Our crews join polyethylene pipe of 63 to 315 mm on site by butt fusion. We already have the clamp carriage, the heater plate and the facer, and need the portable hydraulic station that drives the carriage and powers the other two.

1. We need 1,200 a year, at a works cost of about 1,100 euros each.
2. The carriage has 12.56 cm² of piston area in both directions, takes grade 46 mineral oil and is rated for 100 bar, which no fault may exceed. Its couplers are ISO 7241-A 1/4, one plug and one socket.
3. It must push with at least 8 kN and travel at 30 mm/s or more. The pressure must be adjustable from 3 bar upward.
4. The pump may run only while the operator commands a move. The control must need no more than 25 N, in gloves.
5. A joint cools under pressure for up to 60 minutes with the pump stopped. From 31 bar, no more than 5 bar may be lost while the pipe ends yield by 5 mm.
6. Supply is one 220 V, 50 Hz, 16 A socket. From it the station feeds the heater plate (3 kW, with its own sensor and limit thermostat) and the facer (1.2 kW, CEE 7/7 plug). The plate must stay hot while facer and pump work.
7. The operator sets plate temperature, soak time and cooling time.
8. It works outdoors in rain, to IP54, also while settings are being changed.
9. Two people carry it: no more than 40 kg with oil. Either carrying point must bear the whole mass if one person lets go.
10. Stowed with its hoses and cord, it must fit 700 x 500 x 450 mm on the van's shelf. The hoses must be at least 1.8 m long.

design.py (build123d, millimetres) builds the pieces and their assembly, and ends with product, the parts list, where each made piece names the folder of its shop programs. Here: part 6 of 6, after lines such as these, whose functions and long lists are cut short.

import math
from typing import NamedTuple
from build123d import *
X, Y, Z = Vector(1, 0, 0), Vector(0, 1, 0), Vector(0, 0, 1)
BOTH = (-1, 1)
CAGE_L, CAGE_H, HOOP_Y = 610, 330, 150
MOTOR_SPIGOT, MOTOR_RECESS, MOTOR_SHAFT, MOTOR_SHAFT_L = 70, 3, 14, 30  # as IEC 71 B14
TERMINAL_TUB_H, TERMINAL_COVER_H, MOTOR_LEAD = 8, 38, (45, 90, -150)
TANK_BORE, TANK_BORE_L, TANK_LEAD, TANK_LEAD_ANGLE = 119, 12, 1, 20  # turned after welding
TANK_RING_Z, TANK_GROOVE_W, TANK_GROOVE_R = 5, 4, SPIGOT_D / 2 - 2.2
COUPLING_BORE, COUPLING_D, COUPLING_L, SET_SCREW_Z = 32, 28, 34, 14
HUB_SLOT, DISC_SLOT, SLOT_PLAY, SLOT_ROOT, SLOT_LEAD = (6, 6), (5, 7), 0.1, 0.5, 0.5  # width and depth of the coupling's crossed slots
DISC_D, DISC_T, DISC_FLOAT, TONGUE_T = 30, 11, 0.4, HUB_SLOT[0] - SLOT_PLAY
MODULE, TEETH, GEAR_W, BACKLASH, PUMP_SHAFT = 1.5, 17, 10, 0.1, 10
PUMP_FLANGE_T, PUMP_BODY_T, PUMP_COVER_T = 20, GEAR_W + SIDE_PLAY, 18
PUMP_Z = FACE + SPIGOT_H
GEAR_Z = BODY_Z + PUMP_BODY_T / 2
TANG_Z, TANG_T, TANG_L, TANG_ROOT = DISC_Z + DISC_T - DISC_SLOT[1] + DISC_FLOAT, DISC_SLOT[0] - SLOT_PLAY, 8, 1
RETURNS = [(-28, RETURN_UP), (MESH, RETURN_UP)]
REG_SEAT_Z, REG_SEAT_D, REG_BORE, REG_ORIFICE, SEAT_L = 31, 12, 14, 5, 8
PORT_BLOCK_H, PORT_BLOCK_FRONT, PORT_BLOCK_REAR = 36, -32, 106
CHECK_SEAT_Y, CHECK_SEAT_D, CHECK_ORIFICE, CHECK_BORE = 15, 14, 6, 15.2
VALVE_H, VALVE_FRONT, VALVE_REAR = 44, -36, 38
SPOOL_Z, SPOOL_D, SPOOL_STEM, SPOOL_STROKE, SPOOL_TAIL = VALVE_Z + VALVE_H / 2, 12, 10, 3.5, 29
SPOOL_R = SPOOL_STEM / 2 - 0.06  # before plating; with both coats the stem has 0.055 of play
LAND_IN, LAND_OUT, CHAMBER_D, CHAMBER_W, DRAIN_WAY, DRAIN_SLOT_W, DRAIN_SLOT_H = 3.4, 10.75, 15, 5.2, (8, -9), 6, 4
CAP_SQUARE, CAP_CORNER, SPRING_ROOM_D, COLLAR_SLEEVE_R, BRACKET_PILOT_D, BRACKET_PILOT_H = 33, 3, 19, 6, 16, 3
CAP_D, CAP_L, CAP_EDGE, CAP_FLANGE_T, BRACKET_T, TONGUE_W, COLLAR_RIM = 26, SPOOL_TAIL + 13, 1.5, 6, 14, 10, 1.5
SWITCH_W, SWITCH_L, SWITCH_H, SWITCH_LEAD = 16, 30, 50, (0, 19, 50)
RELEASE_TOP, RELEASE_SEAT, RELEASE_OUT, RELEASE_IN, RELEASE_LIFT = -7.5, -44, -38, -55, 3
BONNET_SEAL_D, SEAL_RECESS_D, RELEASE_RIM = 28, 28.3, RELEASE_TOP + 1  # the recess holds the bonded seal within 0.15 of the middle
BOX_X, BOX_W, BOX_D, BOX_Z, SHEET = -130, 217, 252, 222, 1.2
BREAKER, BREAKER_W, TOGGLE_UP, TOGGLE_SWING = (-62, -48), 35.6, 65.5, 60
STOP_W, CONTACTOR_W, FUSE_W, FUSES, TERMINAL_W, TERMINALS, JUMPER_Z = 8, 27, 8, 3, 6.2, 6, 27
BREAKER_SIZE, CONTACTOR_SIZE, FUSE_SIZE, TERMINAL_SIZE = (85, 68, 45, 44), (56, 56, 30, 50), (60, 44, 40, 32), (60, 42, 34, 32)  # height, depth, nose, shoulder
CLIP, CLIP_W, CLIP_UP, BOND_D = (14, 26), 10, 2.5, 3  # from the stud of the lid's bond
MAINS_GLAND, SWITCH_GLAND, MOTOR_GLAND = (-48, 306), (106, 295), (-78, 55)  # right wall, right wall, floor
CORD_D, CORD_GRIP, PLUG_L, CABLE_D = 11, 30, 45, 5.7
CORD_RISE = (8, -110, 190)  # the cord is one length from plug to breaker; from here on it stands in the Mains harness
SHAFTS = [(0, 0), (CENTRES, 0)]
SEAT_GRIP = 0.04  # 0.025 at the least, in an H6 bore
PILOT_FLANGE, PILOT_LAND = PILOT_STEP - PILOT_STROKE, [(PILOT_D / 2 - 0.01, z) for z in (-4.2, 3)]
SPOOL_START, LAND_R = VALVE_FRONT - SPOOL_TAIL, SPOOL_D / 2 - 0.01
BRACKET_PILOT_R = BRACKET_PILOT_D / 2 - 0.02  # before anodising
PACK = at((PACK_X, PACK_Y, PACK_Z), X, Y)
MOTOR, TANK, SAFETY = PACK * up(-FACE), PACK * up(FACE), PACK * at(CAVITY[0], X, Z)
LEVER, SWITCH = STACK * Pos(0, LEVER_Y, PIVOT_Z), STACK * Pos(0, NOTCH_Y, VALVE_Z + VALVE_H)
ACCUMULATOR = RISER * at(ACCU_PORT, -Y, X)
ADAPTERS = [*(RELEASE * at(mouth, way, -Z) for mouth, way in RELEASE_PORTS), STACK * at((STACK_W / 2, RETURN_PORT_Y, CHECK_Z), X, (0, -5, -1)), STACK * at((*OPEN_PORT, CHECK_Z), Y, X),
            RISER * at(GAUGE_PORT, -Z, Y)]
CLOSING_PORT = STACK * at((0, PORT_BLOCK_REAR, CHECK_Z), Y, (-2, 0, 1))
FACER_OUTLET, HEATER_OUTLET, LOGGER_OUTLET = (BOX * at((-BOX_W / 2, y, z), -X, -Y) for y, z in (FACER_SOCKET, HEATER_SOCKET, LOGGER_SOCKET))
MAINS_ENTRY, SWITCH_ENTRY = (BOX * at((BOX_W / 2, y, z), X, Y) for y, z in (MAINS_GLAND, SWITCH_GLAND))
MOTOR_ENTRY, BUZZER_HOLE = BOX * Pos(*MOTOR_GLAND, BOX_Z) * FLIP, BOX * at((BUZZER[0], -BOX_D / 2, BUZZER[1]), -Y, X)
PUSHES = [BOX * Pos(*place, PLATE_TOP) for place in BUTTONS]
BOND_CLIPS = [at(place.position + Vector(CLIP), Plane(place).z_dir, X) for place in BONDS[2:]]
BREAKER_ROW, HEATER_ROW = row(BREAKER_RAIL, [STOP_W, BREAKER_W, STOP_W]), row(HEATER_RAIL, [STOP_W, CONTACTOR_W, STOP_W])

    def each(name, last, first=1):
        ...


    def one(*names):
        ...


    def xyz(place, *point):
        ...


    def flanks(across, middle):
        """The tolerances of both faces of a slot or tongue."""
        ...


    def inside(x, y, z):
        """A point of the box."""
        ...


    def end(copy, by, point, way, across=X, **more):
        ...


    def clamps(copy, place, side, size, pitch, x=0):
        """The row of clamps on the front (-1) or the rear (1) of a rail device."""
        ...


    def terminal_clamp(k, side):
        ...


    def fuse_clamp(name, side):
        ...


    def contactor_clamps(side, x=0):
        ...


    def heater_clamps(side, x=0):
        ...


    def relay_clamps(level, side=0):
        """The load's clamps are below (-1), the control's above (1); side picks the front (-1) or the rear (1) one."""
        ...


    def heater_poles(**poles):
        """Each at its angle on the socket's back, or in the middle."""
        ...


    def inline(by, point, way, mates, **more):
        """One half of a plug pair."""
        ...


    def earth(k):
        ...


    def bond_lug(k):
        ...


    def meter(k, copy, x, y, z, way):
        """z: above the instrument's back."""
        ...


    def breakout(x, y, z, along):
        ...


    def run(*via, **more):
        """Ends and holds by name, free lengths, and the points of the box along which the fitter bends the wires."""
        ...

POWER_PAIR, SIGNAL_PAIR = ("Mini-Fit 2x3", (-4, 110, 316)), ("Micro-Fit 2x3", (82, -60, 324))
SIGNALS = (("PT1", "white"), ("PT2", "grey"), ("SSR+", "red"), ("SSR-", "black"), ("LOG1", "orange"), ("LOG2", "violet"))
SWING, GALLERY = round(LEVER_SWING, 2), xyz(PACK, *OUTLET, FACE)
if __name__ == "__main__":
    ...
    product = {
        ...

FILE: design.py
        # Supply: 220 V 50 Hz 16 A, by the mains cord through the C16 residual current breaker to three live and three neutral terminals.
        # Heater, facer and pump are three branches side by side, 4,950 W in all, so the plate keeps its heat through facing and bead-up.
        # The plug carries 13.7 A while the plate warms up, 14.4 A rms in facing (plate on for a fifth of the time) and 15.4 A rms in bead-up (65%, with the pump).
        # All three at full power draw 24 A, 1.5 times the breaker's rating, which it passes for a minute or more and then cuts off.
        # Pump motor, 750 W 5 A, only while the lever is held: 8 A fuse, Contactor-1, Motor harness. Its coil: the motor switch's make contact, Control harness.
        # Heater socket, 3 kW 13.6 A: solid state relay, which the controller works from the plate's sensor, then Contactor-2 in both poles, Outlets harness.
        # That contactor's coil is the limit circuit: 2 A fuse, the controller's latching over-temperature contact, and the plate's own limit thermostat.
        # Facer socket, 1.2 kW 5.5 A, switched at the facer: 8 A fuse, Control harness. Voltmeter, temperature controller, timer and buzzer, 10 W: 2 A fuse, Control and Plate power harnesses.
        # 12 V to the relay, the heater's sensor, both buttons and the logger socket: Signals and Plate signals harnesses, sleeved, on terminal rows and a plug pair of their own.
        # The instrument plate is wired on the bench. Its two plug pairs and its earth wire have the slack to lift it 150 out of the box.
        # Earth: from the cord to the box, and by wires of their own to instrument plate, lid, cage, motor and both outlets. The power pack is earthed through the motor's flange.
        "harnesses": [
            {"name": "Mains", "after": "Mains cord-1",
             "ends": {"cord": end("Mains cord-1", "lead", list(CORD_RISE), Z), "strip": {"by": "strip", "at": xyz(MAINS_ENTRY, 0, 0, -14), "along": list(-X)},
                      "breaker": clamps("Breaker-1", BREAKER_ROW[1], 1, BREAKER_SIZE, BREAKER_W / 2), "earth": earth(1)},
             "holds": {"gland": {"by": "Mains gland-1", "at": xyz(MAINS_ENTRY, 0, 0, 8), "along": list(-X)}},
             "runs": [["cord", 192, [24, -108, 232], [45, -92, 263], [43, -66, 292], "gland", 22, "strip"],
                      run("strip", 215, (74, -43, 305), (60, -25, 301), (36, -16, 298), (-10, -14, 297), (-26, 2, 297), (-32, 22, 297), (-47, 34, 297), (-62, 20, 296), "breaker"),
                      run("strip", 267, (76, -56, 304), (66, -80, 297), (48, -90, 290), (30, -99, 300), (48, -109, 311), (84, -108, 312), (100, -90, 294), (100, -78, 250), (102, -90, 231), "earth")],
             "cables": [{"kind": "3x2.5 cable", "d": CORD_D, "from": "cord", "to": "strip",
                         "cores": [["L", "1", "1", "brown", 16], ["N", "2", "2", "blue", 16], ["PE", "3", "3", "green-yellow", 0]]}],
             "wires": [["L", "strip.1", "breaker.1", "2.5 mm2 brown", 16], ["N", "strip.2", "breaker.2", "2.5 mm2 blue", 16], ["PE", "strip.3", "earth.1", "2.5 mm2 green-yellow"]]},
            {"name": "Plate bond", "after": "Floor nut-4",
             "ends": {"box": earth(3), "plate": earth(6)},
             "runs": [run("box", 293, (-44, -108, 234), (-46, -116, 262), (-88, -114, 282), (-99, -90, 294), (-99, -52, 300), (-99, -38, 313), (-98, -52, 326), (-92, -88, 327), (-70, -104, 328), (-50, -104, 331), "plate")],
             "wires": [["PE", "box.1", "plate.1", "1.5 mm2 green-yellow"]]},
            {"name": "Cage bond", "after": "@electrical box",
             "ends": {"box": bond_lug(1), "cage": bond_lug(2)},
             "runs": [["box", 54, "cage"]],
             "wires": [["PE", "box.1", "cage.1", "2.5 mm2 green-yellow"]]},
            {"name": "Lid bond", "after": "Hinge nut-4",
             "ends": {"plate": bond_lug(3), "lid": bond_lug(4)},
             "holds": {name: {"by": copy, "at": xyz(place, 0, 0, CLIP_UP), "along": list(X * s)} for name, copy, place, s in zip("ab", each("Cable clip", 2), BOND_CLIPS, (1, -1))},
             "runs": [["plate", 25, "a", 150, inside(-30, 4, 343), inside(-12, 22, 347), inside(-30, 40, 351), "b", 25, "lid"]],
             "wires": [["PE", "plate.1", "lid.1", "1.5 mm2 green-yellow flex"]]},
            {"name": "Fuse links", "after": "Floor nut-4",
             "ends": {"l1": terminal_clamp(1, -1), "l2": terminal_clamp(2, -1), "control": fuse_clamp("Control", -1), "facer": fuse_clamp("Facer", -1)},
             "holds": {"a": breakout(40, -112, 234, -X)},
             "runs": [run("l1", 32, (50, -101, 243), "a"), run("l2", 36, (56, -101, 243), "a"), run("a", 32, (30, -100, 244), "control"), run("a", 36, (23, -100, 243), "facer")],
             "wires": [["L1", "l1.1", "control.1", "2.5 mm2 brown", 0.2], ["L1", "l2.1", "facer.1", "2.5 mm2 brown", 5.5]]},
            {"name": "Pump link", "after": "Floor nut-4",
             "ends": {"live": terminal_clamp(3, 1), "fuse": fuse_clamp("Pump", 1)},
             "runs": [["live", 55, inside(51, 5, 244), "fuse"]],
             "wires": [["L1", "live.1", "fuse.1", "2.5 mm2 brown", 5]]},
            {"name": "Contactor links", "after": "Floor nut-4",
             "ends": {"fuse": fuse_clamp("Pump", -1), "neutral": terminal_clamp(5, -1), "return": terminal_clamp(6, -1), "contactor": contactor_clamps(-1)},
             "holds": {"a": breakout(28, -104, 280, -X)},
             "runs": [run("fuse", 47, (42, -98, 257), (42, -102, 272), "a"), run("neutral", 75, (74, -100, 258), (68, -100, 276), "a"), run("return", 85, (80, -100, 258), (75, -100, 280), "a"),
                      run("a", 55, (13, -114, 274), (7, -107, 260), "contactor")],
             "wires": [["L3", "fuse.1", "contactor.1", "1.5 mm2 brown", 5], ["N1", "neutral.1", "contactor.2", "1.5 mm2 blue", 5], ["N1", "return.1", "contactor.3", "0.75 mm2 blue", 0.1]]},
            {"name": "Feed", "after": "Floor nut-4",
             "ends": {"breaker": clamps("Breaker-1", BREAKER_ROW[1], -1, BREAKER_SIZE, BREAKER_W / 2), "live": terminal_clamp(3, -1), "neutral": terminal_clamp(4, -1)},
             "holds": {"a": breakout(64, -114, 274, -Z)},
             "runs": [run("breaker", 148, (-58, -110, 299), (-36, -117, 299), (40, -116, 298), "a"), run("a", 43, (61, -107, 252), "live"), run("a", 43, (67, -107, 252), "neutral")],
             "wires": [["L1", "breaker.1", "live.1", "2.5 mm2 brown", 16], ["N1", "breaker.2", "neutral.1", "2.5 mm2 blue", 16]]},
            {"name": "Relay link", "after": "Floor nut-4",
             "ends": {"live": terminal_clamp(2, 1), "relay": relay_clamps(-1, -1)},
             "runs": [run("live", 57, (55, -4, 254), (62, 11, 252), (74, 15, 245), "relay")],
             "wires": [["L1", "live.1", "relay.1", "2.5 mm2 brown", 13.6]]},
            {"name": "Heater feed", "after": "Floor nut-4",
             "ends": {"relay": relay_clamps(-1, 1), "neutral": terminal_clamp(4, 1), "contactor": heater_clamps(-1, -CONTACTOR_W / 6)},
             "holds": {"a": breakout(40, 13, 259, -X)},
             "runs": [run("relay", 59, (70, 37, 247), (56, 20, 257), "a"), run("neutral", 51, (66, -4, 256), (58, 9, 262), "a"), run("a", 21, "contactor")],
             "wires": [["HEAT", "relay.1", "contactor.2", "2.5 mm2 black", 13.6], ["N1", "neutral.1", "contactor.1", "2.5 mm2 blue", 13.6]]},
            {"name": "Outlets", "after": "Floor nut-4",
             "ends": {"contactor": heater_clamps(1), "heater": heater_poles(N=0, PE=None, L=180, limit=60), "earth": earth(2)},
             "holds": {"a": breakout(-67, 20, 267, (-0.7, 0.2, 0.7))},
             "runs": [run("contactor", 24, (-58, 17, 258), "a"), run("a", 25, (-76, 23, 276), "heater"), run("a", 93, (-54, 28, 256), (-50, 46, 246), (-48, 70, 232), "earth")],
             "wires": [["HEAT N", "contactor.1", "heater.N", "2.5 mm2 blue", 13.6], ["HEAT L", "contactor.2", "heater.L", "2.5 mm2 black", 13.6],
                       ["LIMIT", "contactor.3", "heater.limit", "0.5 mm2 red", 0.1], ["PE", "earth.1", "heater.PE", "2.5 mm2 green-yellow"]]},
            {"name": "Facer return", "after": "Floor nut-4",
             "ends": {"neutral": terminal_clamp(5, 1), "facer": end("Facer socket-1", "ferrule", xyz(FACER_OUTLET, -4.75, 0, -17), X, Y, pitch=9.5), "earth": earth(5)},
             "holds": {"a": breakout(-72, 86, 273, -X)},
             "runs": [run("neutral", 226, (73, -4, 241), (69, 14, 229), (56, 40, 227), (20, 52, 227), (-24, 56, 228), (-38, 66, 246), (-50, 80, 268), "a"),
                      run("a", 15, "facer"), run("a", 68, (-60, 76, 262), (-64, 72, 240), "earth")],
             "wires": [["N1", "neutral.1", "facer.2", "1.5 mm2 blue", 5.5], ["PE", "earth.1", "facer.1", "1.5 mm2 green-yellow"]]},
            {"name": "Motor", "after": "@electrical box",
             "ends": {"motor": end("Motor terminal cover-1", "lead", xyz(MOTOR, *MOTOR_LEAD), -X, Y), "earth": earth(4),
                      "strip": {"by": "strip", "at": inside(*MOTOR_GLAND, 236), "along": list(Z)}, "contactor": contactor_clamps(1, -CONTACTOR_W / 6)},
             "holds": {"gland": {"by": "Gland-2", "at": xyz(MOTOR_ENTRY, 0, 0, 7), "along": list(Z)}},
             "runs": [["motor", 125, [-168, 22, 183], [-198, 46, 176], "gland", 21, "strip"],
                      run("strip", 151, (-78, 44, 251), (-72, 14, 246), (-52, -8, 252), (-30, -11, 263), (-12, -6, 265), (0, -6, 262), "contactor"), run("strip", 55, (-81, 66, 250), (-84, 78, 232), "earth")],
             "cables": [{"kind": "3x0.75 cable", "d": CABLE_D, "from": "motor", "to": "strip",
                         "cores": [["U1", "1", "1", "brown", 5], ["U2", "2", "2", "blue", 5], ["PE", "3", "3", "green-yellow", 0]]}],
             "wires": [["U1", "strip.1", "contactor.1", "0.75 mm2 brown", 5], ["U2", "strip.2", "contactor.2", "0.75 mm2 blue", 5], ["PE", "strip.3", "earth.1", "0.75 mm2 green-yellow"]]},
            {"name": "Control", "after": "@electrical box",
             "ends": {"fuse": fuse_clamp("Control", 1), "facer fuse": fuse_clamp("Facer", 1), "neutral": terminal_clamp(6, 1),
                      "pump coil": contactor_clamps(1, CONTACTOR_W / 3), "heater coil": heater_clamps(-1, CONTACTOR_W / 3), "heater": heater_poles(limit=120),
                      "facer": end("Facer socket-1", "ferrule", xyz(FACER_OUTLET, 9.5, 0, -17), X, Y),
                      "buzzer": end("Buzzer-1", "ferrule", xyz(BUZZER_HOLE, 0, 0, -36), Y, pitch=8),
                      "switch": end("Motor switch-1", "lead", xyz(SWITCH, *SWITCH_LEAD), Y),
                      "strip": {"by": "strip", "at": xyz(SWITCH_ENTRY, 0, 0, -14), "along": list(-X)}, "plug": inline(*POWER_PAIR, -X, "Plate power.plug", fitted_in_place=True)},
             "holds": {"gland": {"by": "Gland-1", "at": xyz(SWITCH_ENTRY, 0, 0, 7), "along": list(-X)},
                       "a": breakout(28, 8, 240, Y), "b": breakout(30, 44, 236, Y), "c": breakout(8, 70, 233, -X), "d": breakout(-58, 58, 276, -X)},
             "runs": [["switch", 77, [28, 97, 295], "gland", 21, "strip"], run("strip", 147, (76, 110, 288), (68, 114, 256), (62, 100, 233), (44, 76, 231), "c"),
                      run("fuse", 29, "a"), run("facer fuse", 29, "a"), run("pump coil", 38, "a"), run("buzzer", 125, (-14, -60, 268), (-13, -30, 262), (-6, -15, 244), (14, -10, 238), "a"),
                      run("a", 36, "b"), run("neutral", 89, (78, -4, 238), (62, 10, 236), (40, 22, 235), "b"), run("heater coil", 35, (28, 27, 252), "b"), run("b", 39, (26, 62, 234), "c"),
                      run("c", 87, (-18, 68, 237), (-32, 60, 258), (-42, 58, 273), "d"), run("d", 48, (-72, 50, 280), (-76, 34, 282), "heater"), run("d", 34, "facer"),
                      run("c", 211, (-12, 78, 232), (-24, 96, 233), (-36, 112, 241), (-64, 114, 254), (-80, 114, 282), (-68, 112, 310), (-42, 110, 316), "plug", cover="ties")],
             "cables": [{"kind": "2x0.75 cable", "d": CABLE_D, "from": "switch", "to": "strip", "cores": [["L2", "1", "1", "brown", 0.1], ["COIL", "2", "2", "black", 0.1]]}],
             "wires": [["L2", "fuse.1", "strip.1", "0.75 mm2 brown", 0.1], ["COIL", "strip.2", "pump coil.1", "0.75 mm2 black", 0.1],
                       ["L2", "fuse.1", "plug.1", "0.5 mm2 brown", 0.2], ["N1", "neutral.1", "heater coil.1", "0.75 mm2 blue", 0.2], ["N1", "heater coil.1", "plug.2", "0.75 mm2 blue", 0.1],
                       ["ARMED", "plug.3", "heater.limit", "0.5 mm2 red", 0.1], ["BUZZ1", "plug.4", "buzzer.1", "0.5 mm2 black", 0.02], ["BUZZ2", "plug.5", "buzzer.2", "0.5 mm2 blue", 0.02],
                       ["FACER", "facer fuse.1", "facer.1", "1 mm2 brown", 5.5]]},
            {"name": "Plate power", "after": "Magnet screw-1",
             "ends": {"plug": inline(*POWER_PAIR, X, "Control.plug"),
                      "volts": meter(0, "Voltmeter-1", 10, 17, 0, -Z), "controller": meter(1, "Temperature controller-1", 0, 17, 0, -Z), "timer": meter(2, "Timer-1", 0, 17, 0, -Z)},
             "holds": {"a": breakout(32, 110, 296, -Z), "b": breakout(32, 108, 258, -Z)},
             "runs": [run("plug", 36, (24, 110, 312), "a"), run("a", 38, "b"), run("b", 52, (42, 102, 243), (58, 94, 242), "timer"), run("b", 53, (24, 102, 241), (7, 94, 239), "controller"),
                      run("a", 106, (20, 108, 282), (-24, 106, 280), (-48, 96, 281), "volts")],
             "wires": [*[[net, f"{a}.{pin}", f"{b}.{pin}", f"0.5 mm2 {colour}", 0.2] for net, pin, colour in (("L2", 1, "brown"), ("N1", 2, "blue"))
                         for a, b in (("plug", "timer"), ("timer", "controller"), ("controller", "volts"))],
                       ["L2", "volts.1", "controller.3", "0.5 mm2 brown", 0.1], ["ARMED", "controller.4", "plug.3", "0.5 mm2 red", 0.1],
                       ["BUZZ1", "timer.3", "plug.4", "0.5 mm2 black", 0.02], ["BUZZ2", "timer.4", "plug.5", "0.5 mm2 blue", 0.02]]},
            {"name": "Signals", "after": "Floor nut-4",
             "ends": {"relay": relay_clamps(1), "sensor": heater_poles(a=240, b=300), "plug": inline(*SIGNAL_PAIR, -Y, "Plate signals.plug"),
                      "logger": end("Logger socket-1", "solder", xyz(LOGGER_OUTLET, 0, 0, -SHEET - 7.5), X, Y, pitch=5.4)},
             "holds": {"a": breakout(-84, -48, 246, X), "b": breakout(-24, -48, 298, Z)},
             "runs": [run(*way, cover="sleeve") for way in (
                 ("sensor", 96, (-78, 16, 260), (-84, 0, 252), (-98, -18, 248), (-98, -38, 246), "a"), ("logger", 61, (-88, -86, 250), (-97, -72, 247), (-97, -56, 246), "a"),
                 ("a", 101, (-40, -48, 247), (-25, -48, 262), "b"), ("relay", 166, (74, 20, 286), (70, 0, 278), (50, -12, 277), (0, -15, 277), (-18, -30, 277), (-24, -44, 284), "b"),
                 ("b", 181, (-22, -58, 318), (-12, -84, 323), (10, -106, 324), (58, -108, 324), (79, -94, 324), "plug"))],
             "wires": [[net, f"plug.{pin}", to, f"0.5 mm2 {colour}", 0.02] for pin, ((net, colour), to) in enumerate(zip(
                 SIGNALS, ("sensor.a", "sensor.b", "relay.1", "relay.2", "logger.1", "logger.2")), 1)]},
            {"name": "Plate signals", "after": "Magnet screw-1",
             "ends": {"plug": inline(*SIGNAL_PAIR, Y, "Signals.plug"), "controller": meter(1, "Temperature controller-1", 0, -22.2, 6, -Y), "timer": meter(2, "Timer-1", 0, -22.2, 6, -Y),
                      **{name: end(copy, "solder", xyz(place, 0, 0, -37), -Z, pitch=9.5) for name, copy, place in zip(("soak", "cool"), each("Button body", 2), PUSHES)}},
             "holds": {"a": breakout(52, 28, 280, Z)},
             "runs": [run("timer", 32, (59, 36, 267), "a"), run("controller", 65, (7, 39, 266), (36, 37, 267), "a", cover="sleeve"), run("a", 31, "soak"), run("a", 30, "cool"),
                      run("a", 108, (50, 16, 296), (52, -2, 310), (66, -18, 322), (80, -34, 324), "plug", cover="sleeve")],
             "wires": [*[[net, f"plug.{pin}", to, f"0.5 mm2 {colour}", 0.02] for pin, ((net, colour), to) in enumerate(zip(
                           SIGNALS, ("controller.1", "controller.2", "controller.3", "controller.4", "timer.1", "timer.2")), 1)],
                       *[[net, f"timer.{pin}", to, f"0.5 mm2 {colour}", 0.02] for pin, (net, to, colour) in enumerate((
                           ("SOAK1", "soak.1", "orange"), ("SOAK2", "soak.2", "orange"), ("COOL1", "cool.1", "violet"), ("COOL2", "cool.2", "violet")), 3)]]},
        ],

        "tolerances": {
            "Pump body": {"general": "ISO 2768-mK", "datums": [[-18, 0, 0], [0, 0, PUMP_BODY_T / 2]],
                          "features": [{"at": [-18, 0, PUMP_BODY_T], "place": 0.01}, *[{"at": [x, y, PUMP_BODY_T / 2], "size": "H7", "position": 0.03, "ra": 0.8} for x, y in SHAFTS]]},
            "Pump gear": {"general": "ISO 2768-mK", "datums": [[-8, 0, -GEAR_W / 2], [-PUMP_SHAFT / 2, 0, 0]], "features": [{"at": [-8, 0, GEAR_W / 2], "place": 0.01}]},
            "Valve body": {"general": "ISO 2768-mK", "datums": [[0, 30, 0], [0, 25, VALVE_H / 2]],
                           "features": [{"at": [0, 25, VALVE_H / 2], "size": "H6", "ra": 0.2}, {"at": [-BRACKET_PILOT_D / 2, VALVE_REAR - 2, VALVE_H / 2], "size": "H7", "position": 0.03}]},
            "Lever bracket": {"general": "ISO 2768-mK", "datums": [[12, 0, 0], [SPOOL_STEM / 2, 0, BRACKET_T / 2]],
                              "features": [{"at": [BRACKET_PILOT_R, 0, -BRACKET_PILOT_H / 2], "size": "h7", "position": 0.03}]},
            "Pilot piston": {"general": "ISO 2768-mK", "features": [{"at": [PILOT_LAND[0][0], 0, 0], "size": "h5", "ra": 0.4}]},
            "Tank shell": {"general": "ISO 2768-cL", "features": [{"at": [TANK_BORE / 2, 0, TANK_RING_Z], "size": "H9", "ra": 1.6}]},
            "Spool": {"general": "ISO 2768-mK", "features": [{"at": [LAND_R, 0, s * (LAND_IN + LAND_OUT) / 2], "size": "h5", "ra": 0.4} for s in BOTH]
                      + [{"at": [SPOOL_R, 0, VALVE_REAR + BRACKET_T], "size": "h6", "ra": 0.2}]},
            "Coupling": {"general": "ISO 2768-mK", "features": flanks(X * HUB_SLOT[0], (0, (COUPLING_D + MOTOR_SHAFT) / 4, COUPLING_L - HUB_SLOT[1] / 2))},
            "Coupling disc": {"general": "ISO 2768-mK", "features": flanks(X * TONGUE_T, Z * (-HUB_SLOT[1] / 2)) + flanks(Y * DISC_SLOT[0], Z * (DISC_T - DISC_SLOT[1] / 2))},
            "Drive shaft": {"general": "ISO 2768-mK", "features": flanks(Y * TANG_T, Z * (TANG_Z - GEAR_Z + TANG_L / 2))},
            "Release body": {"general": "ISO 2768-mK", "features": [{"at": [SEAL_RECESS_D / 2, 0, RELEASE_TOP + 0.5], "size": "H11"}]},
            "Regulator body": {"general": "ISO 2768-mK", "features": [{"at": [REG_SEAT_D / 2, 0, REG_SEAT_Z - SEAT_L / 2], "size": "H6"}]},
            "Port block": {"general": "ISO 2768-mK", "features": [{"at": [CHECK_SEAT_D / 2, CHECK_SEAT_Y + SEAT_L / 2, PORT_BLOCK_H / 2], "size": "H6"}]},
            **{name: {"general": "ISO 2768-mK", "features": [{"at": [(d + SEAT_GRIP) / 2, 0, SEAT_L / 2], "size": "js5"}]} for name, d in (("Regulator seat", REG_SEAT_D), ("Check seat", CHECK_SEAT_D))},
            "together": [["Pump flange", "Pump body"], ["Pump body", "Pump cover"]],
        },
        "spec": {
            "grams": 32000,
            "size": [CAGE_L, 445, 390],
            "volts": 220, "watts": 4950, "ip": 54, "use": "outdoor", "rpm": 1400,
            "mates": [["Centre block-1", "NG6 subplate"], ["Valve body-1", "NG6 valve"], ["Centre block-1", "cavity 08"], ["Coupling-1", "keyed hub 14"],
                      ["Port block-1", "G3/8 port"], ["Port block-1", "G1/8 port"], ["Release body-1", "G1/8 port"], ["Pump cover-1", "G1/4 port"],
                      ["Accumulator block-1", "G3/8 port"], ["Accumulator block-1", "G1/8 port"], ["Instrument plate-1", "cutout 48"], ["Box-1", "22 hole"]],
            "work": [{"drive": "lever", "by": "hand", "out": "spool", "travel": 2 * SPOOL_STROKE, "newtons": 175}],
            "loads": [{"joint": "pump", "newton_metres": 5.1}, {"joint": "lever", "newtons": 150}, *[{"joint": name, "newton_metres": 4} for name in ("regulator", "release")],
                      *[{"in": name, "bar": 90} for name in one("Centre block", "Port block", "Accumulator block", "Valve body", "Regulator body", "Release body")],
                      *[{"on": name, "newtons": 350, "way": list(Z)} for name in each("Cross tube", 4, 3)]],
            "flows": [
                {"of": "mineral oil", "bar": 80, "in": GALLERY, "out": xyz(CLOSING_PORT), "open": {"lever": SWING, "check poppet": 2}, "shut": {"lever": 0}},
                {"of": "mineral oil", "bar": 80, "in": GALLERY, "out": xyz(ADAPTERS[3]), "open": {"lever": -SWING}, "shut": {"lever": 0}},
                {"of": "mineral oil", "bar": 80, "in": GALLERY, "out": xyz(PACK, *RETURNS[0], PUMP_Z), "open": {"regulator poppet": 1}, "shut": {"regulator poppet": 0}},
                {"of": "mineral oil", "bar": 80, "in": xyz(ACCUMULATOR), "out": xyz(CLOSING_PORT)},
                {"of": "mineral oil", "bar": 80, "in": xyz(ADAPTERS[1]), "out": xyz(ADAPTERS[0]), "open": {"release": 360 * RELEASE_LIFT}, "shut": {"release": 0}},
            ],
        },
    }
